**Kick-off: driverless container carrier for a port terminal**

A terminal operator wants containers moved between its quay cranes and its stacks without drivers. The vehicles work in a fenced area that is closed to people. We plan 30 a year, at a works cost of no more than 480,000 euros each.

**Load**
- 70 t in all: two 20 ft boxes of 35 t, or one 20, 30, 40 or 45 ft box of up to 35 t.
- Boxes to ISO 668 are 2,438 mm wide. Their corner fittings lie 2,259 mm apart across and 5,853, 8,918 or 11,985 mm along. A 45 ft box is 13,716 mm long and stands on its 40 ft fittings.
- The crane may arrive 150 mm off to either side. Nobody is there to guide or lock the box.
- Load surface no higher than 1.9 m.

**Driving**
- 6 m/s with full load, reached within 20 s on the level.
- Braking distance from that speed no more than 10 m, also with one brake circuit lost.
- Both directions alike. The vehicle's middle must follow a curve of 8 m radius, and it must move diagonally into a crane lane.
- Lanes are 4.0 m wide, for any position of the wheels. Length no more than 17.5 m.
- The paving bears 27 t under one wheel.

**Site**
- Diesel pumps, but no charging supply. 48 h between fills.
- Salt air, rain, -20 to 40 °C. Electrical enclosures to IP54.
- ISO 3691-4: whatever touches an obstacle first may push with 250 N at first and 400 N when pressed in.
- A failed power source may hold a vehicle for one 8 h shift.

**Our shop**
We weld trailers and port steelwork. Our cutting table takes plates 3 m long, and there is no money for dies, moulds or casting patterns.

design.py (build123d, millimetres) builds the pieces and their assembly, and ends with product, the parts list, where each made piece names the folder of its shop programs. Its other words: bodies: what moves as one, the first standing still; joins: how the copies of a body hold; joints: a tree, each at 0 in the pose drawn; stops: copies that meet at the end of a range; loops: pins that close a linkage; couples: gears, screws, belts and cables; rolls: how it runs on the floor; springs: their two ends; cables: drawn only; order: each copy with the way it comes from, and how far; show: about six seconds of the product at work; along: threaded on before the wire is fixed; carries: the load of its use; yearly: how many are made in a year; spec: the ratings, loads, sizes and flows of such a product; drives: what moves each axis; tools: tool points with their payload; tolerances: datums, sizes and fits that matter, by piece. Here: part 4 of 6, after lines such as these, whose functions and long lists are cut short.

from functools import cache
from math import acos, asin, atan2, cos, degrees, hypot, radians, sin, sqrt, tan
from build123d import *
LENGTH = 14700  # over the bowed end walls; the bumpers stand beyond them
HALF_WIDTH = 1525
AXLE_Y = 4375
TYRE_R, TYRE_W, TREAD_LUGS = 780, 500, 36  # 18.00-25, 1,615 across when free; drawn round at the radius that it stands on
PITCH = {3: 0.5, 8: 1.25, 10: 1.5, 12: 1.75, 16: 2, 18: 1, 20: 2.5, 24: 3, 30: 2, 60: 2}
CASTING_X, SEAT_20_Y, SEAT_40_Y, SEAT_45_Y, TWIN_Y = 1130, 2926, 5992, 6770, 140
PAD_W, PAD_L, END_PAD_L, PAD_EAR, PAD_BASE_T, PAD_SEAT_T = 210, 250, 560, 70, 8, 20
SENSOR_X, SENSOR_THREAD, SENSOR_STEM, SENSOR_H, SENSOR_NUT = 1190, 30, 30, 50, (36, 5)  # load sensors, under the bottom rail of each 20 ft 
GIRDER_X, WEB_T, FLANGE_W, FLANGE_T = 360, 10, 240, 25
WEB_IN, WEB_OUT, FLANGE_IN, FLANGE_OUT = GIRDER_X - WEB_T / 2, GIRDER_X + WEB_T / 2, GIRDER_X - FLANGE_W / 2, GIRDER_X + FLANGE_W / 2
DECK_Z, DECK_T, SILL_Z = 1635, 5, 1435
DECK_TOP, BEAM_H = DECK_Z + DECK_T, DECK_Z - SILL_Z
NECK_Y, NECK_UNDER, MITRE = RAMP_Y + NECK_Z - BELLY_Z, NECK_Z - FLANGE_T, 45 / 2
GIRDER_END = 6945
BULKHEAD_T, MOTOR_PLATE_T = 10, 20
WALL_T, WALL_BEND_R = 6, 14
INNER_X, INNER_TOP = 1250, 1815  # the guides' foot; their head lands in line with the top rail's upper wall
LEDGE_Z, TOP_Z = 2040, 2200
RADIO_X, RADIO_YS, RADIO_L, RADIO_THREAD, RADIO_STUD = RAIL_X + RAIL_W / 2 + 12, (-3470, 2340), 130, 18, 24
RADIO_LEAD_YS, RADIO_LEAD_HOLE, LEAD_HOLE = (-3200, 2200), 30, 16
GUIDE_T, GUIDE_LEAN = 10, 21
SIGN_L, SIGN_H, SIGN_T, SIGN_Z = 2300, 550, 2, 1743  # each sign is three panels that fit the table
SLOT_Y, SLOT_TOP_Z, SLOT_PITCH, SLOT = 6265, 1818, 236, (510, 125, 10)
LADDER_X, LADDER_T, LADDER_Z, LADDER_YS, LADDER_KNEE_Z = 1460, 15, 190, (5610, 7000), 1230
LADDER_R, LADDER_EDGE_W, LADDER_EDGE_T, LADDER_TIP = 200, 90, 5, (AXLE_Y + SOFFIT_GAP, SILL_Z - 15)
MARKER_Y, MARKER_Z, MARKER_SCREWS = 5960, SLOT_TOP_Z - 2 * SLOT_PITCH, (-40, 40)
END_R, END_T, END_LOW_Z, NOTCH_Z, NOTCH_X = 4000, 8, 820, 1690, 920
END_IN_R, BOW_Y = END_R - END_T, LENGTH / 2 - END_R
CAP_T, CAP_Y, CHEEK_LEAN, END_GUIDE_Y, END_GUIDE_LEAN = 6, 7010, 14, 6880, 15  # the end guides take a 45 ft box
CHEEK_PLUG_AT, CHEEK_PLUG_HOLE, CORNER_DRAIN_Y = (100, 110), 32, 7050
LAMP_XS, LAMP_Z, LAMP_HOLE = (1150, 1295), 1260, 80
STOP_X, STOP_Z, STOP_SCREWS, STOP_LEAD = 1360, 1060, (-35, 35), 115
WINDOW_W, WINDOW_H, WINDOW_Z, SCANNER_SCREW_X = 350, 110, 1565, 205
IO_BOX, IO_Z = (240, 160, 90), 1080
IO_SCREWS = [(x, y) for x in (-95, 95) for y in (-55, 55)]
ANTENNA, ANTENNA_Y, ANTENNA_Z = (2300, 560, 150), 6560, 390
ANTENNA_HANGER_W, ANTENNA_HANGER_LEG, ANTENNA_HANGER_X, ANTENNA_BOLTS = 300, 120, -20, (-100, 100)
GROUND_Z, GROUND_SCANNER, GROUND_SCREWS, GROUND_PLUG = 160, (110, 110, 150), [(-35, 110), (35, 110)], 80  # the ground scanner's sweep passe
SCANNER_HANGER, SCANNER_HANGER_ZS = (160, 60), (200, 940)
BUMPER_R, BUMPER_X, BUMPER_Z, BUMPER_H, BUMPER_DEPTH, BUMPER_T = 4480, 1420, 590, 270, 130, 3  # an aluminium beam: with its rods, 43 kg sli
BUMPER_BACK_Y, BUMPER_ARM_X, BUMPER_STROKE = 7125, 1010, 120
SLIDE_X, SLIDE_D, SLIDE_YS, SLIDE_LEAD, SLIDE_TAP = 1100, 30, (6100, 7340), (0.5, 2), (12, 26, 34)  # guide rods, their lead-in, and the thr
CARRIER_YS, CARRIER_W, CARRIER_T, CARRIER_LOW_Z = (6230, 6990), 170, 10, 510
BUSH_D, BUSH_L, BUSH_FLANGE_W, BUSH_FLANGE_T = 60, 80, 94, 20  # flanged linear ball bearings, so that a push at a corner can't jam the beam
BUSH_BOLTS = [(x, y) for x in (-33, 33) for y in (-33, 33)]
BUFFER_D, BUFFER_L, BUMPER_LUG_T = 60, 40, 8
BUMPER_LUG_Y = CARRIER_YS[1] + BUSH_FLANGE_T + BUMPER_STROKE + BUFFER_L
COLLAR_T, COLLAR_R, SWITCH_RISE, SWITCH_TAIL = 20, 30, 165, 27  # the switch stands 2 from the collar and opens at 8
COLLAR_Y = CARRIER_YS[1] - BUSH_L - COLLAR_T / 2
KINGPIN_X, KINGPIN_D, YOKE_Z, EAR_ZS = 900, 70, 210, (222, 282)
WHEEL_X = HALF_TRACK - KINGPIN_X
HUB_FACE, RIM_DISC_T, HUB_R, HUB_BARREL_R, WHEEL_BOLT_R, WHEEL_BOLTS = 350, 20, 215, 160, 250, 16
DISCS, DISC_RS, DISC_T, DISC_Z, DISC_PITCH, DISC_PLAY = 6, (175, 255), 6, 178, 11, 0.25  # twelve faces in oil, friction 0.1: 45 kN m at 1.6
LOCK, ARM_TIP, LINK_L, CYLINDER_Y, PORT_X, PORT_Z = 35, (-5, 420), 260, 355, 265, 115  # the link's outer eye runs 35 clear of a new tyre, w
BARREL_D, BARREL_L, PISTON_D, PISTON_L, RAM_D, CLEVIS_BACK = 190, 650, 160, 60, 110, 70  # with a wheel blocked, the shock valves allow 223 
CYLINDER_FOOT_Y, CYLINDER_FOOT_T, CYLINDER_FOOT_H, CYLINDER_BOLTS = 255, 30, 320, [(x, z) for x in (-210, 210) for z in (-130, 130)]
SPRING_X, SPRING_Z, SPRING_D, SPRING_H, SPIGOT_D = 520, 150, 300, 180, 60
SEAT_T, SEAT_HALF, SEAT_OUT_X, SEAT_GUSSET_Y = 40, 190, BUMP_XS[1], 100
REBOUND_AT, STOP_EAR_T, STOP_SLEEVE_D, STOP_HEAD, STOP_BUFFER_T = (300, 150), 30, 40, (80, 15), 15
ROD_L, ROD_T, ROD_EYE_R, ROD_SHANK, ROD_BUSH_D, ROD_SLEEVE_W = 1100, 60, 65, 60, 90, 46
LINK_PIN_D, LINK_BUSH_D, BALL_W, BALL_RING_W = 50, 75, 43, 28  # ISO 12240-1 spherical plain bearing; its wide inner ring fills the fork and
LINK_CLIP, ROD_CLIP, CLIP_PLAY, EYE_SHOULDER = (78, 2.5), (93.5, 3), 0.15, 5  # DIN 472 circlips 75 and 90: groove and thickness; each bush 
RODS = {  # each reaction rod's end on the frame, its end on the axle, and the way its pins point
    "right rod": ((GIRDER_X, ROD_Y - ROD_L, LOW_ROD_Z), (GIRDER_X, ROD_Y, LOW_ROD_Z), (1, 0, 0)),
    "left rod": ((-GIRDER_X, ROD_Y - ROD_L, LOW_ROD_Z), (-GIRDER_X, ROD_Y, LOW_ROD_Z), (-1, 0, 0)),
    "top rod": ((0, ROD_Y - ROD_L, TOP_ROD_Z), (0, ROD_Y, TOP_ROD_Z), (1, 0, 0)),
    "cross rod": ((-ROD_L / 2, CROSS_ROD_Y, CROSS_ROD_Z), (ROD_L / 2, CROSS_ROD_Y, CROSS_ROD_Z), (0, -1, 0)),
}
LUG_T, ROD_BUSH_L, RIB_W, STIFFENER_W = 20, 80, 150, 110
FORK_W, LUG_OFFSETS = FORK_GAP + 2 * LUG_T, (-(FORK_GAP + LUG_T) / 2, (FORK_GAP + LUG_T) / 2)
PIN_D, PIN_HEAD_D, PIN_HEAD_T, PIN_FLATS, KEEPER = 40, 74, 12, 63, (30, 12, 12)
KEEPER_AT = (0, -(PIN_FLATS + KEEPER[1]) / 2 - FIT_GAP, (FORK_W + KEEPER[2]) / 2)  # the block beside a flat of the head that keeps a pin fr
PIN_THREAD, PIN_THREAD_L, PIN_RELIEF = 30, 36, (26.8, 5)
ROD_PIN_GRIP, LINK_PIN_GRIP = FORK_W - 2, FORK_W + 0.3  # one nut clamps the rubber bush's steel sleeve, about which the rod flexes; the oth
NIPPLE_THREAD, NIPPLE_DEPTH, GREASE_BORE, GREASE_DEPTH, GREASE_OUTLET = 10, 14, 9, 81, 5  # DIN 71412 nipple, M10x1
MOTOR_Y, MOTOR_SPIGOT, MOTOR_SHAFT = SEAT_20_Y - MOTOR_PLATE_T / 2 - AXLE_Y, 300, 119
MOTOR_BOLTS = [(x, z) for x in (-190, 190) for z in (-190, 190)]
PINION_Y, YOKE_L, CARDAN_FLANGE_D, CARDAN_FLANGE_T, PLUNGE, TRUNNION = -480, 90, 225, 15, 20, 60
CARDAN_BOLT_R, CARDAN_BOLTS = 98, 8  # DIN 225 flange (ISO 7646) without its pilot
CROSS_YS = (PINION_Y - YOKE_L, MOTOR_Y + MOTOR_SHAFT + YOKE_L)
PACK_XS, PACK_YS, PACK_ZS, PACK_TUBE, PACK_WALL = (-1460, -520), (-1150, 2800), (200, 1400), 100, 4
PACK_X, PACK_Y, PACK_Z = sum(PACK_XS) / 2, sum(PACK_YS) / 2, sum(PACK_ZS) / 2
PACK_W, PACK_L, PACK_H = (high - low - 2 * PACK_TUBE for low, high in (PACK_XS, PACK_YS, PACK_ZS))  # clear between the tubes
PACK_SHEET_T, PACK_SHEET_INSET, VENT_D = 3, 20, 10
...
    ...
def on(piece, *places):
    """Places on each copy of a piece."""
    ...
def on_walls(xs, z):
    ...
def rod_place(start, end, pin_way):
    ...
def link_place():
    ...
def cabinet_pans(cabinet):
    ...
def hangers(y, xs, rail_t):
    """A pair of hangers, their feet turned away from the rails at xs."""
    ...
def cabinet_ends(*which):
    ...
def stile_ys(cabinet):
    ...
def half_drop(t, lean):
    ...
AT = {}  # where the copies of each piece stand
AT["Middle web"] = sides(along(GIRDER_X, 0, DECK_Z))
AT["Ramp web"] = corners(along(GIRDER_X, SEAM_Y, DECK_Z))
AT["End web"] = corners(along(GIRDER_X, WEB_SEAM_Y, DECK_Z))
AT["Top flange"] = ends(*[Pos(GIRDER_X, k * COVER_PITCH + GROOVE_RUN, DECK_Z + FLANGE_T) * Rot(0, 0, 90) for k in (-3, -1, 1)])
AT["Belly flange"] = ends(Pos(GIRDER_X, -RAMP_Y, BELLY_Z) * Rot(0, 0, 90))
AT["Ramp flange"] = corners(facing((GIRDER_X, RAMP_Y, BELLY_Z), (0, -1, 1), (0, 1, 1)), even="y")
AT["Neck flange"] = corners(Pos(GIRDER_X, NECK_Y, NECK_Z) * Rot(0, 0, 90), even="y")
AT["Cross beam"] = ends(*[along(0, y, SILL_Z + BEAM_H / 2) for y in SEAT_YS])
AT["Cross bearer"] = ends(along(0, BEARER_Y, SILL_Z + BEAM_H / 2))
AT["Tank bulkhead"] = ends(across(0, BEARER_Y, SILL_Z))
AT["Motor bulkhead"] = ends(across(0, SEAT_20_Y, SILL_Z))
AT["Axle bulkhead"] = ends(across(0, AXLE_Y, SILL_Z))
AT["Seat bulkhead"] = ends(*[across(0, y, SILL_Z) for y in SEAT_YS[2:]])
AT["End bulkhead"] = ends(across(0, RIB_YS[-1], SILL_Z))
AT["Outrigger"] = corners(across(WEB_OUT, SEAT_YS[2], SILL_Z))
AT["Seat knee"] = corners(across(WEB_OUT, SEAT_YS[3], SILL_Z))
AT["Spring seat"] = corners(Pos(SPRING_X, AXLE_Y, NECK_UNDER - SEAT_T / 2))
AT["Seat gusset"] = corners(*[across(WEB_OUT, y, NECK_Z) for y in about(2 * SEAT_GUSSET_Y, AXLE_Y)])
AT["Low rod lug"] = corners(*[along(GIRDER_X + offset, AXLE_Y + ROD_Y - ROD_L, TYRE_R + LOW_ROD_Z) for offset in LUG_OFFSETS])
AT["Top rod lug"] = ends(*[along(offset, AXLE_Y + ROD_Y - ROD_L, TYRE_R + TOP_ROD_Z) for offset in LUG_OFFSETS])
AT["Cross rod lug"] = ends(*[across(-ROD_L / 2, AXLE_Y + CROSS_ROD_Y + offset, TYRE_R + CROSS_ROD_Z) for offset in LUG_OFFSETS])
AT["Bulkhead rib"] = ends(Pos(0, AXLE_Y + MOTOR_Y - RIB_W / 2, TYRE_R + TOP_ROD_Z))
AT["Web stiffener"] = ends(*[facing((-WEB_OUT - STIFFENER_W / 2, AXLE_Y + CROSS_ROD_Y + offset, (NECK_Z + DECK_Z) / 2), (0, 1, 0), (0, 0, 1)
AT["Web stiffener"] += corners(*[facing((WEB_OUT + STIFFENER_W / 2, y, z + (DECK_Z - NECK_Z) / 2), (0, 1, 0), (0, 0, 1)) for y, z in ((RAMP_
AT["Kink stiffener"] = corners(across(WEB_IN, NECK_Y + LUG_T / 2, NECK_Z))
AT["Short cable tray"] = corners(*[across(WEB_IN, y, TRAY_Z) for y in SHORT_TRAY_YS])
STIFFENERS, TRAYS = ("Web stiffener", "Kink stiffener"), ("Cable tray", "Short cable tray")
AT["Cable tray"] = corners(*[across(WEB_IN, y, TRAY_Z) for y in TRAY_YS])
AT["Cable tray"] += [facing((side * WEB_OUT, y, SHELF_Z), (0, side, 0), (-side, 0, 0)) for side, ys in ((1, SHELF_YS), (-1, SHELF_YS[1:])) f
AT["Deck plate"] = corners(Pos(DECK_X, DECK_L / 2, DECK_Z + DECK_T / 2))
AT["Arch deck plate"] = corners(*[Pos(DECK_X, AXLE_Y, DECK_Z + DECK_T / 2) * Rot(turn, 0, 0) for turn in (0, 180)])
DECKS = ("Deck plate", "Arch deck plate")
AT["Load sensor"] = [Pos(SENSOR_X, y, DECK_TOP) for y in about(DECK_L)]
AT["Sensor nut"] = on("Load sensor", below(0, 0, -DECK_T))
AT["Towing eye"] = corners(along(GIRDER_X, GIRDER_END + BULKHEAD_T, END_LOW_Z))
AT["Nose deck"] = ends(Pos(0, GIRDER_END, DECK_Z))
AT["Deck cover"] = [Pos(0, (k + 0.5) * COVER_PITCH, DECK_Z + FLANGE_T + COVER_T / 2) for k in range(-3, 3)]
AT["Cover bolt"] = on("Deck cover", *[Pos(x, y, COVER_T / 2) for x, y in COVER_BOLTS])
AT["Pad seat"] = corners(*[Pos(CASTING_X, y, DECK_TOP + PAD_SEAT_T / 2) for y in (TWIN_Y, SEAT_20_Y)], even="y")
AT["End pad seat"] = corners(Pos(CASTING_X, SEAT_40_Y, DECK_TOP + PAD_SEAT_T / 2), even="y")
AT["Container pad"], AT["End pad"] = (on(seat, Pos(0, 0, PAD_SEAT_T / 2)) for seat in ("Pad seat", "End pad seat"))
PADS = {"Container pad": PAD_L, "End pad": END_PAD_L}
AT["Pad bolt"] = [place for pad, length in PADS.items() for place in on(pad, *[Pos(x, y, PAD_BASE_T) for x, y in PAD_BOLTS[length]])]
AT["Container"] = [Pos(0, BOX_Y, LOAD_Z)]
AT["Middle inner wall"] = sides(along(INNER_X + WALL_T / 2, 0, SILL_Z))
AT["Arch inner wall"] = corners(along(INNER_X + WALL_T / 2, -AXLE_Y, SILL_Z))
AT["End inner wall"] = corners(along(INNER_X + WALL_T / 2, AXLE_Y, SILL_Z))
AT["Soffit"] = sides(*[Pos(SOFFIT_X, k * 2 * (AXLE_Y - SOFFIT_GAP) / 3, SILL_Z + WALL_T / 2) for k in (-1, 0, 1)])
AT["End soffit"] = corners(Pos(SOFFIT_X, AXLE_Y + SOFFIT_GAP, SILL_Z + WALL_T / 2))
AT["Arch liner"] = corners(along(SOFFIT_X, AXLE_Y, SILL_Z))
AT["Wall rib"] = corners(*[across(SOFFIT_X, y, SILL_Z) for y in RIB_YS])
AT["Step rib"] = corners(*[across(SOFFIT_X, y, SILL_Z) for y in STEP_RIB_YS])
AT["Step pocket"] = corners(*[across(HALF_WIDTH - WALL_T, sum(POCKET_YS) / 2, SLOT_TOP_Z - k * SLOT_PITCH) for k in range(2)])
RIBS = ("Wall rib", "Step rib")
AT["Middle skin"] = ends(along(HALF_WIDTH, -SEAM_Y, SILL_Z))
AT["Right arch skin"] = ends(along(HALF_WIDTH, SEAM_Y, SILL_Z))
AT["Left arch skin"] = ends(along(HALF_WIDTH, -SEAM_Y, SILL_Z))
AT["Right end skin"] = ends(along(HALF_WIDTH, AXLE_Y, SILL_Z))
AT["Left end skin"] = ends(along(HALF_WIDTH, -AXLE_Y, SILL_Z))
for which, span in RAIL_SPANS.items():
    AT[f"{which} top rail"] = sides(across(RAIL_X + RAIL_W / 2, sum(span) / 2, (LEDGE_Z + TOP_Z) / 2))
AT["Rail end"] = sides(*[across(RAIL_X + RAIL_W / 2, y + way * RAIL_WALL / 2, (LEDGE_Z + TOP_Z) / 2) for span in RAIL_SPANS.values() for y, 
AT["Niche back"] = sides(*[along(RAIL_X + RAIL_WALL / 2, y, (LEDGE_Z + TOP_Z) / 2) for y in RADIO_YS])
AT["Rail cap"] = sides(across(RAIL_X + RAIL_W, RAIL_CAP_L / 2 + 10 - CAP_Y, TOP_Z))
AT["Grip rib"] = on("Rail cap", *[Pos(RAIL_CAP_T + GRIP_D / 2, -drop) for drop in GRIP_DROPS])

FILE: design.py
AT["Side guide"] = sides(*[along(INNER_X + WALL_T, k * 2 * SIDE_END / 5, INNER_TOP) * Rot(GUIDE_LEAN, 0, 0) * Pos(0, 0, -GUIDE_T / 2) for k in range(-2, 3)])
AT["Ladder plate"] = corners(along(LADDER_X - LADDER_T / 2, SLOT_Y, SILL_Z))
AT["Ladder edge"] = corners(along(LADDER_X - LADDER_T - LADDER_EDGE_W / 2, LADDER_YS[0], LADDER_Z))
AT["Sign panel"] = sides(*[along(HALF_WIDTH + SIGN_T / 2, k * SIGN_L, SIGN_Z) for k in (-1, 0, 1)])
AT["Radio antenna"] = sides(*[Pos(RADIO_X, y, LEDGE_Z) for y in RADIO_YS], even="y")
AT["Antenna boss"] = on("Radio antenna", below(0, 0, -WALL_T))
AT["Radio lead grommet"] = sides(*[facing((INNER_X, y, SILL_Z + BEAM_H / 2), (-1, 0, 0)) for y in RADIO_LEAD_YS], even="x")
AT["Marker lamp"] = corners(along(LADDER_X, MARKER_Y, MARKER_Z), even="x")

# End walls
AT["Right end wall"] = AT["Left end wall"] = ends(Pos(0, LENGTH / 2, SILL_Z))
AT["Corner cheek"] = corners(along(notch_x(DECK_TOP) + WALL_T, END_GUIDE_Y, DECK_TOP + half_drop(WALL_T, CHEEK_LEAN)) * Rot(CHEEK_LEAN, 0, 0))
AT["Cheek plug"] = corners(AT["Corner cheek"][0] * below(*CHEEK_PLUG_AT, -WALL_T / 2), even="x")
AT["End guide"] = corners(across(CASTING_X, END_GUIDE_Y, DECK_TOP + half_drop(GUIDE_T, END_GUIDE_LEAN)) * Rot(-END_GUIDE_LEAN, 0, 0))
AT["Corner cap"] = corners(Pos(notch_x(TOP_Z), CAP_Y, TOP_Z + CAP_T / 2))
AT["Lamp"] = on_walls(LAMP_XS, LAMP_Z)
AT["Stop button box"] = AT["Emergency stop button"] = on_walls([STOP_X], STOP_Z)
AT["Stop lead grommet"] = on_walls([STOP_X], STOP_Z - STOP_LEAD)
AT["Obstacle scanner"] = ends(on_wall(0, WINDOW_Z).location)
AT["Wall screw"] = [*on_walls([SCANNER_SCREW_X], WINDOW_Z), *on("Stop button box", *[below(0, y, -END_T - 0.01) for y in STOP_SCREWS]), *on("Marker lamp", *[below(0, y, -LADDER_T) for y in MARKER_SCREWS])]
AT["Remote IO box"] = ends(across(0, GIRDER_END, IO_Z))
AT["Scanner hanger"] = ends(Pos(0, GIRDER_END + BULKHEAD_T, sum(SCANNER_HANGER_ZS) / 2))
AT["Ground scanner"] = ends(facing((0, GIRDER_END + BULKHEAD_T + WALL_T, GROUND_Z), (0, 1, 0), (-1, 0, 0)))
AT["IO screw"] = [*on("Remote IO box", *[below(u, v, -BULKHEAD_T) for u, v in IO_SCREWS]), *on("Ground scanner", *[below(u, v, -WALL_T) for u, v in GROUND_SCREWS])]
AT["Antenna hanger"] = AT["Antenna rib"] = corners(across(GIRDER_X, ANTENNA_Y, ANTENNA_Z))
AT["Transponder antenna"] = ends(Pos(0, ANTENNA_Y, ANTENNA_Z))
AT["Antenna bolt"] = on("Transponder antenna", *[Pos(x, y, WALL_T) for x in (-GIRDER_X, GIRDER_X) for y in ANTENNA_BOLTS])

# Bumpers
AT["Bumper face"] = ends(Pos(0, BOW_Y + BUMPER_R, BUMPER_Z))
AT["Bumper rib"] = ends(*[Pos(0, BUMPER_BACK_Y, z) for z in about(BUMPER_H - BUMPER_T, BUMPER_Z)])
AT["Bumper cheek"] = corners(along(BUMPER_X - BUMPER_T / 2, BUMPER_BACK_Y, BUMPER_Z))
AT["Bumper lug"], AT["Bumper front lug"] = (corners(across(SLIDE_X, y + BUMPER_LUG_T / 2, BUMPER_Z)) for y in (BUMPER_LUG_Y, SLIDE_YS[1]))
AT["Bumper buffer"] = corners(across(SLIDE_X, BUMPER_LUG_Y, BUMPER_Z), even="x")
AT["Guide rod"] = corners(across(SLIDE_X, SLIDE_YS[1], BUMPER_Z), even="x")
AT["Bumper bolt"] = on("Guide rod", below(0, 0, -BUMPER_LUG_T))
AT["Bumper carrier"] = corners(along(SLIDE_X, sum(CARRIER_YS) / 2, BUMPER_Z))
AT["Carrier gusset"] = corners(along(SLIDE_X, GIRDER_END, END_LOW_Z))
AT["Carrier cheek"] = corners(*[along(x, CARRIER_YS[1], END_LOW_Z) for x in about(CARRIER_W + WALL_T, SLIDE_X)])
AT["Guide bush"] = corners(*[facing((SLIDE_X, y, BUMPER_Z), (0, way, 0)) for y, way in zip(CARRIER_YS, (-1, 1))], even="x")
AT["Bush bolt"] = on("Guide bush", *[Pos(x, y, BUSH_FLANGE_T) for x, y in BUSH_BOLTS])
AT["Spring collar"] = corners(across(SLIDE_X, COLLAR_Y, BUMPER_Z), even="x")
AT["Collar bolt"] = corners(below(SLIDE_X, COLLAR_Y, BUMPER_Z - COLLAR_R), even="x")
AT["Bumper spring"] = on("Spring collar", Pos(0, 0, COLLAR_T / 2))
AT["Bumper switch"] = corners(facing((SLIDE_X, CARRIER_YS[1], BUMPER_Z + SWITCH_RISE), (0, 1, 0)), even="x")

# Axles, steering and wheels
OUTWARD = along(0, 0, 0)
AT["Axle housing"] = ends(Pos(0, AXLE_Y, TYRE_R))
AT["Differential"] = on("Axle housing", OUTWARD)
AT["Differential bearing"] = on("Differential", Pos(), Rot(180, 0, 0))
AT["Bevel pinion"] = on("Axle housing", across(0, 0, 0))
AT["Pinion bearing"] = on("Bevel pinion", Pos(0, 0, 240), Pos(0, 0, 362))
AT["Knuckle"] = on("Axle housing", *sides(Pos(KINGPIN_X, 0, 0)))
AT["Kingpin"] = AT["Kingpin bush"] = AT["Thrust bearing"] = on("Knuckle", Pos(), Rot(180, 0, 0))
AT["Steering encoder"] = AT["Encoder shaft"] = on("Axle housing", Pos(KINGPIN_X, 0, EAR_ZS[1]))
WHEEL_END = ("Sun shaft", "Wheel hub", "Inner wheel bearing", "Outer wheel bearing", "Hub seal", "Spindle nut", "Ring gear", "Planet carrier", "Brake housing", "Brake piston")
AT.update(dict.fromkeys(WHEEL_END, on("Knuckle", OUTWARD)))
AT["Brake disc"] = on("Wheel hub", *[Pos(0, 0, DISC_Z + k * DISC_PITCH) for k in range(DISCS)])
AT["Rim"] = AT["Tyre"] = on("Wheel hub", Pos(0, 0, WHEEL_X))
AT["Wheel bolt"] = on("Wheel hub", *[Pos(x, y, HUB_FACE + RIM_DISC_T) for x, y in circle_of(WHEEL_BOLT_R, WHEEL_BOLTS)])
AT["Steering cylinder"] = AT["Piston rod"] = on("Axle housing", Pos(0, CYLINDER_Y, 0))
AT["Cylinder bolt"] = on("Axle housing", *[facing((x, CYLINDER_FOOT_Y + CYLINDER_FOOT_T, z), (0, 1, 0)) for x, z in CYLINDER_BOLTS])
AT["Track link"] = on("Axle housing", *sides(link_place(), even="y"))
AT["Link bush"] = on("Track link", below(0, 0, 0), below(LINK_L, 0, 0))
AT["Link circlip"] = on("Link bush", below(0, 0, -BALL_RING_W / 2))
AT["Link pin"] = on("Track link", Pos(0, 0, FORK_W / 2), Pos(LINK_L, 0, FORK_W / 2))
AT["Grease nipple"] = on("Link pin", Pos(0, 0, PIN_HEAD_T))

# Suspension and drive line
AT["Rubber spring"] = on("Axle housing", *[Pos(x, 0, SPRING_Z) for x in (SPRING_X, -SPRING_X)])
AT["Rebound stop"] = corners(below(REBOUND_AT[0], AXLE_Y + REBOUND_AT[1], NECK_UNDER - SEAT_T), even="x")
AT["Rebound buffer"] = on("Rebound stop", Pos(0, 0, STOP_L - STOP_BUFFER_T))
AT["Rebound bolt"] = on("Rebound stop", Pos(0, 0, STOP_L + STOP_HEAD[1]))
AT["Reaction rod"] = on("Axle housing", *[rod_place(*rod) for rod in RODS.values()])
AT["Rod bush"] = on("Reaction rod", Pos(), Pos(ROD_L, 0, 0))
AT["Rod circlip"] = on("Rod bush", Pos(0, 0, ROD_SLEEVE_W / 2))
AT["Rod pin"] = on("Rod bush", Pos(0, 0, FORK_W / 2))
AT["Pin keeper"] = on("Reaction rod", Pos(KEEPER_AT))
AT["Rod nut"] = on("Rod pin", below(0, 0, -FORK_W))
AT["Link nut"] = on("Link pin", below(0, 0, -LINK_PIN_GRIP))
MOTOR = ("Motor stator", "Motor rotor", "Parking brake", "Motor resolver")
AT.update(dict.fromkeys(MOTOR, on("Axle housing", facing((0, MOTOR_Y, 0), (0, 1, 0), (-1, 0, 0)))))
AT["Motor bearing"] = on("Motor stator", Pos(0, 0, -609), Pos(0, 0, -70))
AT["Motor bolt"] = on("Motor stator", *[Pos(x, y, MOTOR_PLATE_T) for x, y in MOTOR_BOLTS])
AT["Cardan yoke"] = AT["Cardan cross"] = on("Axle housing", facing((0, CROSS_YS[0], 0), (0, 1, 0)), across(0, CROSS_YS[1], 0))
AT["Cardan tube"] = on("Axle housing", facing((0, CROSS_YS[0], 0), (0, -1, 0), (0, 0, 1)))
AT["Cardan spline"] = on("Axle housing", facing((0, CROSS_YS[1], 0), (0, 1, 0), (0, 0, 1)))
AT["Cardan bolt"] = on("Cardan yoke", *[below(x, y, YOKE_L - CARDAN_FLANGE_T) for x, y in circle_of(CARDAN_BOLT_R, CARDAN_BOLTS)])

# Power pack
POST_XS, POST_YS, TUBE_ZS = about(PACK_W + PACK_TUBE, PACK_X), about(PACK_L + PACK_TUBE, PACK_Y), about(PACK_H + PACK_TUBE, PACK_Z)
ON_SKID = {"Engine radiator": RADIATOR_Y, "Silencer": SILENCER_Y, "Starter battery": BATTERY_Y}
AT["Pack post"] = [Pos(x, y, PACK_Z) for x in POST_XS for y in POST_YS]
AT["Pack rail"] = [across(x, PACK_Y, z) for x in POST_XS for z in TUBE_ZS]
AT["Pack tie"] = [along(PACK_X, y, z) for y in POST_YS for z in TUBE_ZS]
AT["Skid bar"] = [Pos(PACK_X, y, SKID_Z - SKID_T / 2) for y in (*[ENGINE_Y + foot for foot in ENGINE_FEET], *ON_SKID.values())]
AT["Pack sheet"] = [Pos(PACK_X, y, z) for z in (PACK_ZS[0] + PACK_SHEET_INSET, PACK_ZS[1] - PACK_SHEET_INSET) for y in about(PACK_L / 2, PACK_Y)]
AT["Pack end sheet"], AT["Radiator grille"] = ([across(PACK_X, y, PACK_Z)] for y in (POST_YS[0], RADIATOR_GRILLE_Y))
AT["Radiator seal"] = [across(PACK_X, RADIATOR_GRILLE_Y - PACK_SHEET_T / 2, SKID_Z + CORE_Z)]
AT["Pack stile"] = [facing((PACK_XS[0] + STILE_DEPTH + STILE_T / 2, y, PACK_Z), (1, 0, 0), (0, 0, 1)) for y in PACK_STILE_YS]
AT["Pack stile"].append(facing((PACK_XS[0] + PACK_WALL + STILE_T / 2, MULLION_Y, PACK_Z), (1, 0, 0), (0, 0, 1)))  # this one shows between the doors
AT["Pack ear"] = [facing((PACK_X, y, PACK_ZS[1]), (0, 0, -1), (-way, 0, 0)) for y, way in zip(PACK_YS, (-1, 1))]
AT["Pack ledge"] = [Pos(LEDGE_X, y + way * LEDGE_REACH, PACK_ZS[1] - EAR_T - LEDGE_T / 2) for y, way in zip(PACK_YS, (-1, 1))]
SADDLES = ("Bearer saddle", "Beam saddle")
AT.update({piece: [facing((LEDGE_X + x, y, SILL_Z), (way, 0, 0), (0, way, 0)) for x in SADDLE_XS] for piece, y, way in zip(SADDLES, PACK_YS, (-1, 1))})
AT["Pack bolt"] = on("Pack ear", *[Pos(x, LEDGE_REACH, EAR_T + LEDGE_T) for x in EAR_BOLTS])
AT["Engine mount"] = [Pos(PACK_X + x, ENGINE_Y + y, SKID_Z) for x in SKID_HOLES for y in ENGINE_FEET]
AT["Diesel engine"] = AT["Air filter"] = [Pos(PACK_X, ENGINE_Y, CRANK_Z)]
AT["Generator"] = [facing((PACK_X, ENGINE_Y, CRANK_Z), (0, -1, 0))]
AT["Bell bolt"] = on("Generator", *[Pos(x, y, 15) for x, y in circle_of(BELL_BOLT_R, BELL_BOLTS)])
AT.update({piece: [Pos(PACK_X, y, SKID_Z)] for piece, y in ON_SKID.items()})
AT["Tail pipe"] = [Pos(PACK_X, TAIL_PIPE_Y, SKID_Z)]
AT["Battery fuse"] = on("Starter battery", Pos(*BATTERY_POSTS[1], BATTERY_H))
AT["Skid bolt"] = [*on("Engine mount", Pos(0, 0, MOUNT_H + FOOT_T)), *[Pos(PACK_X + x, y, SKID_Z + FOOT_T) for x in SKID_HOLES for y in ON_SKID.values()]]

# Doors
DOOR_PLACES = [facing((side * DOOR_X, hinge, CABINET_Z), (side, 0, 0), (0, stile - hinge, 0)) for _, side, hinge, stile in DOORS]
for (name, *_), place in zip(DOORS, DOOR_PLACES):
    AT.setdefault(name, []).append(place)
AT["Hinge body"] = AT["Hinge leaf"] = [place * Pos(0, y, 0) for place in DOOR_PLACES for y in (-HINGE_SPREAD, 0, HINGE_SPREAD)]
for (name, side, *_), place in zip(DOORS, DOOR_PLACES):
    for part in LATCH_PARTS[side]:
        AT.setdefault(part, []).append(place * Pos(HINGE_OFFSET + door_width(name) - LATCH_INSET, 0, 0))
AT["Latch screw"] = [place for part, _ in LATCH_PARTS.values() for place in on(part, *[Pos(0, y, LATCH_T) for y in LATCH_SCREWS])]
AT.update({seal: [place for name in doors for place in AT[name]] for seal, doors in SEALS.items()})
LINTELS = {-1: PACK_H / 2, 1: CABINET_H / 2 - CABINET_T}  # over the middle of the doors of each side
AT["Cord eye"] = [place * Pos(door_width(name) / 2, 0, 0) * eye for (name, side, *_), place in zip(DOORS, DOOR_PLACES)
                  for up in [Plane(place).y_dir.Z] for eye in (facing((0, up * LINTELS[side], -CHECK_DEPTH), (0, -up, 0)), below(0, up * CHECK_RISE, -DOOR_T))]
AT["Touch screen"] = on("Screen door", Pos(*SCREEN_AT))
AT["Key panel"] = on("Screen door", Pos(*KEYS_AT))
AT["Panel screw"] = on("Screen door", *[below(x + u, y, -DOOR_T) for x, y in (SCREEN_AT, KEYS_AT) for u in PANEL_SCREWS])

# Cabinets and cooler
for cabinet in CABINETS:
    AT[f"{cabinet} cabinet pan"] = cabinet_pans(cabinet)
    AT[f"{cabinet} cabinet back"] = [along(CABINET_BACK_X + CABINET_T / 2, middle(cabinet), CABINET_Z)]
AT["Drive rain lip"] = [across(RAIN_LIP_X, middle("Drive"), CABINET_ZS[1]), facing((RAIN_LIP_X, middle("Drive"), CABINET_ZS[0]), (0, 1, 0))]
AT["Control rain lip"] = [across(RAIN_LIP_X, middle("Control"), CABINET_ZS[1])]
AT["Roof hood"] = [across(*ROOF_HOOD_AT, CABINET_ZS[1])]
TRIMS = ("Drive rain lip", "Control rain lip", "Roof hood")
AT["Plain cabinet end"] = cabinet_ends(("Drive", 0))
AT["Gland cabinet end"] = cabinet_ends(("Drive", 1), ("Capacitor", 0), ("Capacitor", 1), ("Control", 0))
AT["Vented cabinet end"] = cabinet_ends(("Control", 1))
AT["Cabinet stile"] = [facing((DOOR_X - STILE_DEPTH - STILE_T / 2, y, CABINET_Z), (1, 0, 0), (0, 0, 1)) for cabinet in CABINETS for y in stile_ys(cabinet)]
AT["Shared stile"] = [Pos(0, (SHARED_STILE_W - STILE_W) / 2, 0) * AT["Cabinet stile"].pop(2)]
STILES = ("Cabinet stile", "Shared stile")
AT["Cable grommet"] = [*[facing((CABINET_BACK_X, y, z), (-1, 0, 0)) for y, z in GLANDS],
                       *[facing((SOCKET_X, CABINETS[cabinet][end], z), (0, 2 * end - 1, 0)) for cabinet, end in (("Drive", 1), ("Capacitor", 0), ("Capacitor", 1), ("Control", 0)) for z in SOCKET_ZS],
                       *[across(HOSE_X, COOLER_YS[0], z) for z in HOSE_ZS]]
AT.update({piece: [facing((x, CABINETS["Control"][1], z), (0, 1, 0))] for piece, (x, z, *_) in GRILLES.items()})
AT.update({piece: [along(CABINET_BACK_X + CABINET_T, y, z) for y, z in spots] for piece, (*_, spots) in UNITS.items()})
AT["Capacitor tier"] = [along(CABINET_BACK_X + CABINET_T, y, z) for y, z in CAPACITOR_AT]
AT["Capacitor switch box"] = [along(CABINET_BACK_X + CABINET_T, *SWITCH_BOX_AT)]
AT["Tray runner"] = [Pos(CABINET_BACK_X + CABINET_T + RUNNER[0] / 2, y, z - RUNNER[2] / 2) for z in RACK_ZS[:-1] for y in about(cabinet_length("Capacitor") - RUNNER[1], middle("Capacitor"))]
AT["Unit stud"] = [along(CABINET_BACK_X, y, z) for y, z in UNIT_STUDS]
AT["Unit nut"] = on("Unit stud", Pos(0, 0, CABINET_T + UNIT_BASE_T))
AT["Board standoff"] = [along(CABINET_BACK_X, BOARD_AT[0] + u, BOARD_AT[1] + v) for u, v in BOARD_HOLES]

AT["Stop relay board"] = [along(CABINET_BACK_X + STANDOFF_H, *BOARD_AT)]
AT["Board screw"] = on("Board standoff", Pos(0, 0, STANDOFF_H + BOARD_T))
AT["Hanger rail"] = [along(x, 0, HANGER_RAIL_Z) for x in HANGER_RAIL_XS]
AT["Cooler rail"] = [along(COOLER_RAIL_X, sum(COOLER_RAIL_YS) / 2, HANGER_RAIL_Z)]
HANGERS = {"Long hanger": "Drive", "Short hanger": "Capacitor", "Middle hanger": "Control"}
AT.update({piece: hangers(middle(cabinet), HANGER_RAIL_XS, HANGER_RAIL[0]) for piece, cabinet in HANGERS.items()})
AT["Short hanger"] += hangers(COOLER_Y, (COOLER_RAIL_X, COOLER_RAIL_X), 2 * HANGER_RAIL[0])
AT["Cabinet mount"] = [place for piece, cabinet in HANGERS.items() for place in on(piece, *[along(-MOUNT_H, HANGER_Z - CABINET_ZS[1], z) for z in hanger_holes(cabinet)])]
AT["Hanger bolt"] = on("Cabinet mount", Pos(0, 0, MOUNT_H + HANGER_T))
AT["Catch screw"] = [place * along(-MOUNT_H, HANGER_Z - CABINET_ZS[1], z) for piece, cabinet in HANGERS.items() for place in AT[piece][:3] for z in catch_holes(cabinet)]  # the cooler's weight lies under its outer hanger
AT["Cooler cheek"] = [across(COOLER_X, y, CABINET_Z) for y in about(COOLER_L + CABINET_T, COOLER_Y)]
AT["Cooler pan"] = [Pos(COOLER_X, COOLER_Y, z) for z in about(CABINET_H - CABINET_T, CABINET_Z)]
AT["Louvre slat"] = [facing((COOLER_XS[0] + SLAT_W / 2, COOLER_Y, CABINET_Z + (k - (SLATS - 1) / 2) * SLAT_PITCH), (-1, 0, 1)) for k in range(SLATS)]
AT["Louvre jamb"] = [facing((COOLER_XS[0] + CABINET_T / 2, y, CABINET_Z), (1, 0, 0), (0, 0, 1)) for y in about(COOLER_L - JAMB_W, COOLER_Y)]
AT["Drive cooler"] = [Pos(COOLER_X, COOLER_Y, CABINET_ZS[0] + CABINET_T)]
AT["Cooler bolt"] = [facing((COOLER_X, COOLER_Y + y, z), (0, 0, way)) for z, way in zip(CABINET_ZS, (-1, 1)) for y in COOLER_BOLTS]
AT["Cooler shim"] = on("Drive cooler", *[Pos(0, y, CORE_H) for y in COOLER_BOLTS])
AT["Coolant manifold"] = [facing((-WEB_OUT, MANIFOLD_Y, MANIFOLD_Z), (-1, 0, 0), (0, -1, 0))]
AT["Manifold bolt"] = on("Coolant manifold", *[below(x, 0, -WEB_T) for x in RESISTOR_BOLTS])
AT["Header tank"] = [Pos(-SENSOR_X, *HEADER_AT)]
AT["Header bolt"] = [facing((COOLER_RAIL_X - HANGER_RAIL[0], HEADER_AT[0] + y, HANGER_Z), (-1, 0, 0)) for y in HEADER_BOLTS]
EARTHED = [(COOLER_RAIL_X + HANGER_RAIL[0], 1, COOLER_YS[0]), *[(HANGER_RAIL_XS[0] - HANGER_RAIL[0] / 2, -1, start) for start, _ in CABINETS.values()]]  # a rail's face, its way, a housing's start
AT["Earth boss"] = [*[Pos(x + way * EARTH_SPAN, y + EARTH_INSET, CABINET_ZS[1]) for x, way, y in EARTHED], *[facing((x, y + EARTH_INSET, HANGER_Z), (way, 0, 0)) for x, way, y in EARTHED],
                    facing((-WEB_OUT, GENERATOR_EARTH_Y, CRANK_Z + EARTH_SPAN), (-1, 0, 0))]
AT["Earth screw"] = on("Earth boss", Pos(0, 0, EARTH_BOSS[1]))
AT["Brake resistor"] = [along(WEB_OUT, *RESISTOR_AT)]
AT["Resistor bolt"] = on("Brake resistor", *[below(x, 0, -WEB_T) for x in RESISTOR_BOLTS])

# Fuel tank and hydraulic unit
TANK_MIDDLE = Pos(0, 0, TANK_Z + TANK_H / 2)
AT["Tank shell"] = [TANK_MIDDLE * Rot(0, turn, 0) * across(0, 0, 0) for turn in (0, 180)]
AT["Tank end"] = [TANK_MIDDLE * across(0, y, 0) for y in about(TANK_L - TANK_T)]
AT["Tank baffle"] = [TANK_MIDDLE * across(0, y, 0) for y in BAFFLE_YS]
AT["Filler bracket"] = [along(HANGER_RAIL_XS[1] + (HANGER_RAIL[0] + FILLER_BRACKET[1]) / 2, FILLER_Y, FILLER_Z)]
AT["Tank neck"] = [below(OIL_X, OIL_Y, OIL_ZS[0]), *on("Tank shell", *[across(0, -TANK_H / 2, z) for z in (-TANK_PORT_Y, TANK_PORT_Y)]), *on("Filler bracket", Pos(0, 0, FILLER_BRACKET[1] / 2))]
MOUTHS = on("Tank neck", Pos(0, 0, NECK_H))
AT["Drain plug"], AT["Tank outlet"], AT["Fill valve"], AT["Filler coupling"] = MOUTHS[:3], *[[mouth] for mouth in MOUTHS[3:]]
AT["Tank strap"] = [Pos(0, y, TANK_Z - TANK_STRAP[2] / 2) for y in TANK_STRAP_YS]
AT["Tank bolt"] = on("Tank strap", *[below(x, 0, -TANK_STRAP[2] / 2) for x in (-TANK_BOLT_X, TANK_BOLT_X)])
AT["Oil tank trough"] = [across(OIL_X, OIL_Y, OIL_ZS[0])]
AT["Oil tank port end"], AT["Oil tank end"] = ([across(OIL_X, y, OIL_ZS[0])] for y in about(OIL_L - OIL_T, OIL_Y))
AT["Cover ring"] = [across(OIL_X, OIL_YS[0], sum(OIL_ZS) / 2)]
AT["Cleaning cover"] = on("Cover ring", Pos(0, 0, OIL_LID_T))
AT["Hatch bolt"] = on("Cleaning cover", *[Pos(x, y, HATCH_T) for x, y in circle_of(HATCH_BOLT_R, HATCH_BOLTS)])
AT["Oil tank lid"] = [Pos(OIL_X, OIL_Y, OIL_TOP - OIL_LID_T / 2)]
AT["Oil tank arm"] = [Pos((OIL_XS[0] - WEB_OUT) / 2, OIL_Y + y, OIL_TOP + OIL_ARM_T / 2) for _, y in OIL_BOLTS[:2]]
OIL_RIBS = ("Oil arm post", "Oil arm rib")
AT.update({piece: [across(-WEB_OUT, y, OIL_TOP)] for piece, y in zip(OIL_RIBS, OIL_RIB_YS)})
AT["Oil tank bolt"] = [Pos(OIL_X + x, OIL_Y + y, OIL_TOP + OIL_ARM_T) for x, y in OIL_BOLTS]
AT.update({piece: [Pos(OIL_X + x, OIL_Y + y, OIL_TOP)] for piece, ((x, y), *_) in OIL_UNITS.items()})
AT["Lid bolt"] = [Pos(OIL_X + x, OIL_Y + y, OIL_TOP + FOOT_T) for x, y in LID_BOLTS]
AT["Accumulator"] = on("Valve block", Pos(*ACCUMULATOR_AT, VALVE_H))
AT["Brake accumulator"] = on("Valve block", *[Pos(0, y, VALVE_H) for y in BRAKE_CIRCUIT_YS])


# ---- Pieces
S355, S235, DC01, WEAR = "structural steel S355", "mild steel S235", "steel DC01", "wear steel 450 HB"
ORANGE, YELLOW, RIM_YELLOW, DARK, GREY, PALE, BLACK = "#e8540f paint", "#e6c800 paint", "#c9b512 paint", "dark grey paint", "#7d838a paint", "#c4c8cc paint", "black paint"
MADE = [
    (S355, DARK, ["Middle web", "Ramp web", "End web", "Belly flange", "Ramp flange", "Neck flange", "Cross beam", "Cross bearer", "Tank bulkhead", "Motor bulkhead", "Axle bulkhead", "Seat bulkhead",
                  "End bulkhead", "Outrigger", "Seat knee", "Spring seat", "Seat gusset", "Low rod lug", "Top rod lug", "Cross rod lug", "Antenna hanger", "Bumper carrier", "Carrier gusset",
                  "Carrier cheek", "Antenna rib", "Scanner hanger", "Filler bracket", "Bulkhead rib", *STIFFENERS, "Towing eye", "Pin keeper", "Pack ledge", *SADDLES, "Hanger rail", "Cooler rail", "Reaction rod", "Track link", "Tank strap", "Spring collar"]),
    (S355, ORANGE, ["Top flange", *DECKS, "Nose deck", "Pad seat", "End pad seat", "Middle inner wall", "Arch inner wall", "End inner wall", "Soffit", "End soffit", "Arch liner", *RIBS, "Step pocket", "Middle skin",
                    "Right arch skin", "Left arch skin", "Right end skin", "Left end skin", "Short top rail", "Middle top rail", "Long top rail", "Ladder plate", "Right end wall", "Left end wall",
                    "Rail end", "Niche back", "Corner cap", "Oil tank arm", *OIL_RIBS]),
    (S355, PALE, ["Pack post", "Pack rail", "Pack tie", "Skid bar", "Pack ear", "Corner cheek"]),
    (WEAR, "#8a6a5a paint", ["Side guide", "End guide"]),
    ("aluminium 5052-H32", YELLOW, ["Bumper face", "Bumper rib", "Bumper cheek", "Bumper lug", "Bumper front lug"]),
    (S235, DARK, [*TRAYS, "Tank shell", "Tank end", "Tank baffle"]),
    (S235, GREY, ["Deck cover", "Oil tank trough", "Oil tank end", "Oil tank port end", "Cover ring", "Oil tank lid"]),
    (S235, PALE, ["Pack sheet", "Pack end sheet", "Radiator grille", "Pack stile"]),
    (S235, ORANGE, ["Rail cap", "Grip rib", "Ladder edge", *STILES, "Tray runner", "Louvre slat", "Louvre jamb", *HANGERS]),
    (DC01, ORANGE, [*LEAVES, *[f"{cabinet} cabinet {part}" for cabinet in CABINETS for part in ("pan", "back")],
                    "Plain cabinet end", "Gland cabinet end", "Vented cabinet end", *TRIMS, "Cooler cheek", "Cooler pan"]),
    (DC01, "white paint", ["Sign panel"]),
    ("hardened shaft steel", "chrome", ["Guide rod"]),
    ("alloy steel 42CrMo4", "zinc steel", ["Rod pin", "Link pin"]),
    ("steel C45", "zinc steel", ["Rebound stop"]),
    ("spring steel", BLACK, ["Bumper spring"]),
    ("FR4", "green", ["Stop relay board"]),
]


def bought(name, finish, kg, material="steel", threads=(), **words):
    return {"bought": name, "finish": finish, "material": material, "grams": round(1000 * kg), "threads": list(threads), **words}


def threads(d, spots, start, end, axis="z", male=False, fine=0):
    def point(spot, at):
        return {"x": [at, *spot], "y": [spot[0], at, spot[1]], "z": [*spot, at]}[axis]
    return [{"male": male, "d": d, "pitch": fine or PITCH[d], "from": point(spot, start), "to": point(spot, end)} for spot in spots]


AXLE = "steer-drive axle 56 t, bevel differential 3.5:1 and planetary hub reducers 5.6:1, with wet multi-disc brakes of 45 kN m each at 6 MPa, their slack adjusters and steering angle encoder"
TRACTION = "liquid-cooled PM traction motor 700 V 125 kW, 800 N m, 1600 N m peak, with thermal protector, resolver and spring brake 2500 N m"
CARDAN = "cardan shaft 5 kN m with sliding spline, DIN 225 flanges"
CYLINDER = f"through-rod hydraulic steering cylinder {PISTON_D}/{RAM_D} x {2 * STROKE:.0f}, 250 bar, with guide bands for 60 kN across the rod's end"
WHEEL = "port tyre 18.00-25 40PR on five-piece rim 13.00-25"
ENGINE = "diesel engine 6.7 l 152 kW with SAE 3 housing, water-cooled charge air, alternator 24 V 150 A and air cleaner"
ESTOP, HINGE, LATCH = "emergency stop station, two NC contacts, IP66", "weld-on hinge 90 with stop", "quarter-turn latch with handle"
LOCK_UNIT = "quarter-turn cabinet latch for an 8 mm square key"
MIDDLE = [(0, 0)]
MOUNT = bought("rubber bobbin mount 100 x 40, M16", "black rubber", 0.8, "steel", threads(16, MIDDLE, 0, -18, male=True) + threads(16, MIDDLE, MOUNT_H, MOUNT_H - 22))
PIN_NUT = bought("self-locking flange nut M30x2, nyloc", "zinc steel", 0.3, threads=threads(PIN_THREAD, MIDDLE, 0, 30))
PLUG_THREAD = threads(NECK_THREAD, MIDDLE, 0, -NECK_H, male=True)
ACCUMULATOR_THREAD = threads(30, MIDDLE, 0, -24, male=True)
UNIT_NAMES = {
    "Contactor box": ("DC switch box 750 V: two main contactors 500 A, fuses for each way, precharge, discharge and insulation monitor", 35),
    "Generator rectifier": ("liquid-cooled active rectifier 700 V 160 kW", 30),
    "Traction inverter": ("liquid-cooled traction inverter 700 V 350 A peak with safe torque off", 34),
    "Auxiliary inverter": ("liquid-cooled twin auxiliary inverter 700 V to 400 V 30 kW, each output with its own current limit and motor protection", 20),
    "Capacitor converter": ("liquid-cooled DC converter 700 V 400 A with choke, fuses and brake chopper", 70),
    "Low voltage converter": ("DC converter 700 V to 24 V 100 A", 12),
    "Fuse box": ("24 V distribution box 125 A with six circuit breakers, 2 to 20 A", 1.5),
    "Navigation computer": ("navigation computer 24 V 40 W with WLAN and 72 h log", 5),
    "Yaw gyro": ("yaw gyro 24 V 9 deg/h, CAN", 0.8),
    "Vehicle controller": ("vehicle controller 24 V, CAN", 2),
    "Safety controller": ("safety controller 24 V, two channels", 1.5),
}
BOUGHT = {
    "Axle housing": bought(AXLE, DARK, 950, threads=threads(24, CYLINDER_BOLTS, CYLINDER_FOOT_Y, CYLINDER_FOOT_Y - 40, "y")),
    "Bevel pinion": bought(AXLE, "steel", 18, threads=threads(16, circle_of(CARDAN_BOLT_R, CARDAN_BOLTS), -PINION_Y, -PINION_Y - 22)),
    "Wheel hub": bought(AXLE, RIM_YELLOW, 145, threads=threads(24, circle_of(WHEEL_BOLT_R, WHEEL_BOLTS), HUB_FACE, HUB_FACE - 45)),
    "Planet carrier": bought(AXLE, RIM_YELLOW, 45),
    "Knuckle": bought(AXLE, DARK, 150),
    "Brake housing": bought(AXLE, DARK, 78),
    "Steering encoder": bought(AXLE, BLACK, 0.8),
    "Kingpin bush": bought(AXLE, "bronze", 1, "phosphor bronze"),
    "Hub seal": bought(AXLE, "black rubber", 0.8),
    **{piece: bought(AXLE, "steel", kg) for piece, kg in (("Differential", 175), ("Differential bearing", 3), ("Pinion bearing", 3), ("Kingpin", 4.5), ("Thrust bearing", 0.9), ("Encoder shaft", 0.04),
                                                          ("Sun shaft", 18), ("Inner wheel bearing", 10.5), ("Outer wheel bearing", 6.4), ("Spindle nut", 1.5), ("Ring gear", 22), ("Brake disc", 5), ("Brake piston", 14))},
    "Rim": bought(WHEEL, RIM_YELLOW, 185),
    "Tyre": bought(WHEEL, "#343434 rubber", 400, "rubber NR"),
    "Steering cylinder": bought(CYLINDER, BLACK, 65),
    "Piston rod": bought(CYLINDER, "chrome", 103),
    "Rubber spring": bought("progressive laminated rubber spring 300 x 200, 450 kN: 2.5 kN/mm for 20 mm, then 10 kN/mm", "black rubber", 32, "rubber NR"),  # drawn as the empty vehicle presses it
    "Rebound buffer": bought(f"rubber ring buffer {STOP_HEAD[0]} x {STOP_SLEEVE_D} x {STOP_BUFFER_T}, 90 Shore A", "black rubber", 0.07, "rubber NR"),

    "Rod bush": bought(f"rubber-metal spherical bush {ROD_BUSH_D} x {PIN_D} x {ROD_BUSH_L}, steel outer sleeve {ROD_SLEEVE_W} wide", "black rubber", 1.3, "rubber NR"),
    "Link bush": bought("sealed spherical plain bearing GEM 50 ESX-2LS, 50 x 75 x 43, steel on steel, 236 kN moving, 780 kN at rest", "steel", 0.6, "bearing steel 100Cr6"),
    "Link circlip": bought(f"internal circlip DIN 472 {LINK_BUSH_D} x {LINK_CLIP[1]}", "zinc steel", 0.035, "spring steel"),
    "Rod circlip": bought(f"internal circlip DIN 472 {ROD_BUSH_D} x {ROD_CLIP[1]}", "zinc steel", 0.05, "spring steel"),
    "Rod nut": PIN_NUT,
    "Link nut": PIN_NUT,
    "Grease nipple": bought("grease nipple DIN 71412 A M10x1", "zinc steel", 0.007, threads=threads(NIPPLE_THREAD, MIDDLE, 0, -5.5, male=True, fine=1)),
    "Motor stator": bought(TRACTION, GREY, 330, threads=threads(20, MOTOR_BOLTS, 0, -35)),
    "Motor rotor": bought(TRACTION, "steel", 170, threads=threads(16, circle_of(CARDAN_BOLT_R, CARDAN_BOLTS), MOTOR_SHAFT, MOTOR_SHAFT - 22)),
    "Motor bearing": bought(TRACTION, "steel", 3.6),
    "Parking brake": bought(TRACTION, BLACK, 55),
    "Motor resolver": bought(TRACTION, BLACK, 1.5),
    **{piece: bought(CARDAN, BLACK, kg) for piece, kg in (("Cardan yoke", 6.3), ("Cardan cross", 2), ("Cardan tube", 25), ("Cardan spline", 22))},
    "Diesel engine": bought(ENGINE, "#3c4a58 paint", 620, "cast iron", threads(10, circle_of(BELL_BOLT_R, BELL_BOLTS), 0, 30, "y")),
    "Air filter": bought(ENGINE, BLACK, 9),
    "Generator": bought("liquid-cooled PM generator 500 V 160 kW, SAE 3", GREY, 380),
    "Engine radiator": bought("engine radiator 110 kW with guarded fan 24 V 2.5 kW and its thermostatic controller", BLACK, 95, "aluminium"),
    "Radiator seal": bought(f"self-adhesive EPDM foam strip {SEAL_W} x 40, frame {CORE[0]} x {CORE[1]}", "black rubber", 0.35, "foam rubber EPDM"),
    "Silencer": bought("exhaust silencer with catalyst, lagged", "stainless steel", 55, "stainless steel 304"),
    "Tail pipe": bought("exhaust tail pipe 100 with band clamp", "stainless steel", 1, "stainless steel 304"),
    "Starter battery": bought("starter battery 24 V 120 Ah in its tray", "black plastic", 75),
    "Battery fuse": bought("battery post clamp with isolator and three fuses, 500 A and twice 125 A", "red plastic", 0.5, "PA6"),
    "Engine mount": MOUNT,
    "Cabinet mount": MOUNT,
    "Hinge body": bought(HINGE, PALE, 0.3),
    "Hinge leaf": bought(HINGE, PALE, 0.07),
    "Latch plate": bought(LATCH, ORANGE, 0.3),
    "Latch handle": bought(LATCH, "stainless steel", 0.5, "stainless steel 316"),
    "Lock plate": bought(LOCK_UNIT, ORANGE, 0.3),
    "Lock cam": bought(LOCK_UNIT, "stainless steel", 0.15, "stainless steel 316"),
    **{seal: bought(f"self-adhesive hollow EPDM foam door seal {SEAL_W} x {SEAL_T}, frame {door_width(doors[0]) - 4 * DOOR_T:.0f} x {DOOR_H - 4 * DOOR_T}", "black rubber", 0.4, "foam rubber EPDM")
       for seal, doors in SEALS.items()},
    "Cord eye": bought("weld-on eye plate 40 x 20", "zinc steel", 0.03),
    "Latch screw": {"bought": "TAPPING 4.8x9.5"},
    "Touch screen": bought("touch screen 12 inch 24 V, IP66", "#30363c plastic", 3, "aluminium", threads(8, [(x, 0) for x in PANEL_SCREWS], 0, 20)),
    "Key panel": bought("key panel 24 V with start, stop, reset and mode switch", "#b8bcc0 plastic", 0.8, "aluminium", threads(8, [(x, 0) for x in PANEL_SCREWS], 0, 20)),
    **{piece: bought(name, "aluminium", kg, "aluminium") for piece, (name, kg) in UNIT_NAMES.items()},
    "Capacitor tier": bought("liquid-cooled ultracapacitor tray 180 V 50 F with cell monitor and thermistors", "aluminium", 48, "aluminium"),
    "Capacitor switch box": bought("DC disconnect box 750 V: a 400 A fuse (50 kA) and a 500 A contactor in each pole, precharge, lockable service disconnect", "aluminium", 12, "aluminium"),
    "Unit stud": bought(f"self-clinching stud M8x{STUD_L}, high-strength head", "zinc steel", 0.011, threads=threads(8, MIDDLE, CABINET_T + 1, STUD_L, male=True)),
    "Unit nut": bought("serrated flange nut DIN 6923 M8", "zinc steel", 0.007, threads=threads(8, MIDDLE, 0, FLANGE_NUT[1])),
    "Catch screw": bought(f"shoulder screw ISO 7379 {CATCH_D} x {CATCH_L}, M16, 12.9", "zinc steel", 0.3, threads=threads(16, MIDDLE, 0, -CATCH_THREAD_L, male=True)),
    "Remote IO box": bought("safe remote I/O 24 V, CAN, IP67", GREY, 2, "aluminium", threads(8, IO_SCREWS, 0, 24)),
    "Ground scanner": bought("outdoor safety laser scanner 24 V, 275 degrees, protective field 4 m, IP65", YELLOW, 3, "aluminium", threads(8, GROUND_SCREWS, 0, 20)),
    "Cable grommet": bought("cable entry grommet 64", "black rubber", 0.07, "rubber EPDM"),
    "Stop lead grommet": bought("cable grommet 16 for 8 mm plate", "black rubber", 0.004, "rubber EPDM"),
    "Radio lead grommet": bought("cable grommet 30 for 6 mm plate", "black rubber", 0.01, "rubber EPDM"),
    "Cheek plug": bought(f"blanking grommet {CHEEK_PLUG_HOLE} for 6 mm plate", "white rubber", 0.02, "rubber EPDM"),
    "Earth boss": bought("weld-on earth boss M8, 30 x 15", "zinc steel", 0.08, threads=threads(8, MIDDLE, EARTH_BOSS[1], 0)),
    "Fan grille": bought("snap-in filter fan 280 x 180, 24 V 12 W", "#44484c plastic", 0.8, "ASA"),
    "Outlet grille": bought("snap-in outlet filter 200 x 90", "#44484c plastic", 0.2, "ASA"),
    "Board standoff": {"bought": f"STANDOFF M3x{STANDOFF_H}"},
    "Board screw": {"bought": "ISO7045 M3x6"},
    "Brake resistor": bought("brake resistor 2 ohm 2 MJ", "aluminium", 40, "aluminium", threads(12, [(x, 0) for x in RESISTOR_BOLTS], 0, 25)),
    "Drive cooler": bought(f"water-glycol cooler 40 kW with fan {FAN_D} and pump of 100 l/min, 400 V 2.2 kW", BLACK, 110, "aluminium",
                           [thread for span in ((0, 30), (CORE_H, CORE_H - 30)) for thread in threads(12, [(0, y) for y in COOLER_BOLTS], *span)]),
    "Cooler shim": bought(f"pack of slotted shims {SHIM_W} x {SHIM_W}, 0.5 to 3 thick", "stainless steel", 0.16, "stainless steel 304"),
    "Coolant manifold": bought("twin coolant manifold on its bracket: six branches with shut-off and balancing valves, air vents", "stainless steel", 14, "stainless steel 304", threads(12, [(x, 0) for x in RESISTOR_BOLTS], 0, 20)),
    "Header tank": bought("coolant header tank 8 l with filler, pressure cap 1 bar and level sensor 24 V", BLACK, 4, "aluminium",
                          threads(12, [(y, HANGER_Z - HEADER_AT[1]) for y in HEADER_BOLTS], *about(20, COOLER_RAIL_X + HANGER_RAIL[0] + SENSOR_X + 10), "x")),
    "Pump set": bought("hydraulic pump set 400 V 22 kW, IEC 180 motor, with power-limited piston pump 130 cm3: 190 l/min to 60 bar, 60 l/min at its cut-off of 180 bar", DARK, 245),
    "Valve block": bought("valve block 24 V: inlet check valve, relief valve 195 bar, accumulator charging valve with brake priority, 15 l/min, 150 to 170 bar; "
                          "two brake circuits, each with its own check valve, accumulator port, pressure sensor, drain valve and proportional brake valve of 60 bar that applies without current; "
                          "on the excess flow, an accumulator port, a pressure sensor and two closed-centre proportional steering valves with a shock and suction valve of 210 bar on each port",
                          DARK, 89, threads=threads(30, ACCUMULATOR_PORTS, VALVE_H, VALVE_H - 30)),
    "Accumulator": bought("bladder accumulator 4 l 330 bar, M30x2, nitrogen at 55 bar", BLACK, 15, threads=ACCUMULATOR_THREAD),
    "Brake accumulator": bought("bladder accumulator 2.5 l 330 bar, M30x2, nitrogen at 65 bar", BLACK, 10, threads=ACCUMULATOR_THREAD),
    "Oil filter": bought("tank-top return filter 10 um with filler, breather, and level and temperature sensor 24 V", BLACK, 4, "aluminium"),
    "Oil cooler": bought("brazed plate oil cooler 8 kW on its foot", "stainless steel", 9, "stainless steel 316"),
    "Cleaning cover": bought(f"tank cleaning cover {HATCH_D} with its NBR gasket and sight glass", GREY, 3, "aluminium"),
    "Tank neck": bought("weld-in tank boss M60x2", DARK, 0.55, threads=threads(NECK_THREAD, MIDDLE, NECK_H, -TANK_T)),
    "Tank outlet": bought("fuel draw-off unit M60x2 with its seal, dip tubes, strainer, level sender, normally closed 24 V shut-off valve and self-sealing couplings", "aluminium", 2.5, "aluminium", PLUG_THREAD),
    "Fill valve": bought("fuel fill valve M60x2 with its seal, float shut-off, check valve and hooded vent", "aluminium", 1.6, "aluminium", PLUG_THREAD),
    "Filler coupling": bought("dry-break fuel coupling M60x2 with cap and hose tail 38", "aluminium", 1, "aluminium", PLUG_THREAD),
    "Drain plug": bought("drain plug M60x2 with its seal", "zinc steel", 1, threads=PLUG_THREAD),
    **{pad: bought(f"anti-slip bearing pad {PAD_W} x {PADS[pad]} x 40, fabric-reinforced rubber bonded on a steel base, 250 kN", BLACK, kg) for pad, kg in (("Container pad", 6.5), ("End pad", 14.5))},
    "Lamp": bought("round LED lamp 24 V 5 W in rubber grommet", "white plastic", 0.2, "rubber EPDM"),
    "Marker lamp": bought("amber side marker lamp 24 V 2 W", "#ffb020 plastic", 0.2, "PC", threads(8, [(0, y) for y in MARKER_SCREWS], 0, 24)),
    "Radio antenna": bought("WLAN antenna with M18x1 stud", "white plastic", 0.6, "ASA", threads(RADIO_THREAD, MIDDLE, 0, -RADIO_STUD, male=True)),
    "Antenna boss": bought("weld boss M18x1, 36 x 18", ORANGE, 0.11, threads=threads(RADIO_THREAD, MIDDLE, 0, RADIO_STUD - WALL_T)),
    "Stop button box": bought(ESTOP, YELLOW, 0.5, "aluminium", threads(8, [(0, y) for y in STOP_SCREWS], 0, 24)),
    "Emergency stop button": bought(ESTOP, "red plastic", 0.04, "PA6"),
    "Obstacle scanner": bought("multi-layer obstacle scanner 30 m 24 V, 128 layers over 45 degrees, with field evaluation, horn and status lamp", BLACK, 6, "aluminium",
                               [{"male": False, "d": 8, "pitch": PITCH[8], "from": [*(place * Pos(0, 0, -END_T)).position], "to": [*(place * Pos(0, 0, -END_T - 25)).position]} for place in scanner_screws()]),
    "Transponder antenna": bought("transponder reading antenna 24 V, CAN", "#d4d4cc plastic", 45, "aluminium", threads(12, [(x, y) for x in (-GIRDER_X, GIRDER_X) for y in ANTENNA_BOLTS], 0, -25)),
    "Guide bush": bought(f"flanged linear ball bearing {SLIDE_D}, self-aligning, stainless, greased, with wiper seals", "stainless steel", 1.9, "stainless steel 420"),
    "Bumper buffer": bought(f"rubber ring buffer {BUFFER_D} x {SLIDE_D + 2} x {BUFFER_L}, 90 Shore A", "black rubber", 0.1, "rubber NR"),
    "Bumper switch": bought("inductive safety switch M18x1 24 V, 8 mm, two channels", "stainless steel", 0.1, "stainless steel 316", threads(18, MIDDLE, 0, 2 - BUSH_L, male=True)),
    "Load sensor": bought("inductive proximity sensor M30x1.5 24 V, 40 mm, with its upper nut", BLACK, 0.2, "stainless steel 316", threads(SENSOR_THREAD, MIDDLE, 0, -SENSOR_STEM, male=True, fine=1.5)),
    "Sensor nut": bought("sensor lock nut M30x1.5", "stainless steel", 0.016, "stainless steel 316", threads(SENSOR_THREAD, MIDDLE, 0, SENSOR_NUT[1], fine=1.5)),
    "Container": bought("ISO 668 1AA container, 40 ft", "#ee7614 paint", 3750, prop=True),
    **{piece: {"bought": f"ISO4017 M{d}x{length}"} for piece, (d, length) in BOLTS.items()},
    **{piece: bought(f"serrated flange bolt DIN 6921 M{d}x{length} 8.8", "zinc steel", 7.85e-6 * make_flange_bolt(d, length).volume, threads=threads(d, MIDDLE, 0, -length, male=True))
       for piece, (d, length) in FLANGE_BOLTS.items()},
}

# ---- Bodies and joints
def copies(*pieces):
    return [f"{piece}-{k + 1}" for piece in pieces for k in range(len(AT[piece]))]


def share(index, count, *pieces):
    """The copies of these pieces that belong to one of count like units."""
    return [copy for piece in pieces for k, copy in enumerate(copies(piece)) if k * count // len(AT[piece]) == index]


def place_of(copy):
    piece, _, number = copy.rpartition("-")
    return AT[piece][int(number) - 1]


def point(copy, x=0, y=0, z=0):
    return [round(v, 3) for v in (place_of(copy) * Pos(x, y, z)).position]


def heading(copy, x=0, y=0, z=1):
    return [round(v, 6) + 0.0 for v in (place_of(copy) * Pos(x, y, z)).position - place_of(copy).position]


def joint(name, kind, parent, moves, copy, axis=(0, 0, 1), **words):
    """A joint at a copy's origin, about one of its axes."""
    return {"name": name, "type": kind, "on": parent, "moves": moves, "at": point(copy), "axis": heading(copy, *axis), **words}


def gearing(follower, driver, ratio, between):
    """A gear stage inside the axle; the ratio's sign is for axes that point the same way."""
    return {"follows": follower, "drive": driver, "ratio": ratio, "between": between, "unit": True}


BODIES, JOINTS, LOOPS, COUPLES, STOPS, SPRINGS, DRIVES, WHEELS = {"frame": []}, [], [], [], [], [], [], []


def lean(index, rise):
    """The top rod's angle when its axle has risen so far."""
    return round((2 * index - 1) * degrees(asin(rise / ROD_L)), 3) + 0.0


def level(*axles):
    """These axles as they stand on level ground."""
    return {name: 0 for end in axles for name in (f"suspension {end}.lean", f"suspension {end}.turn", f"axle roll {end}.turn")}
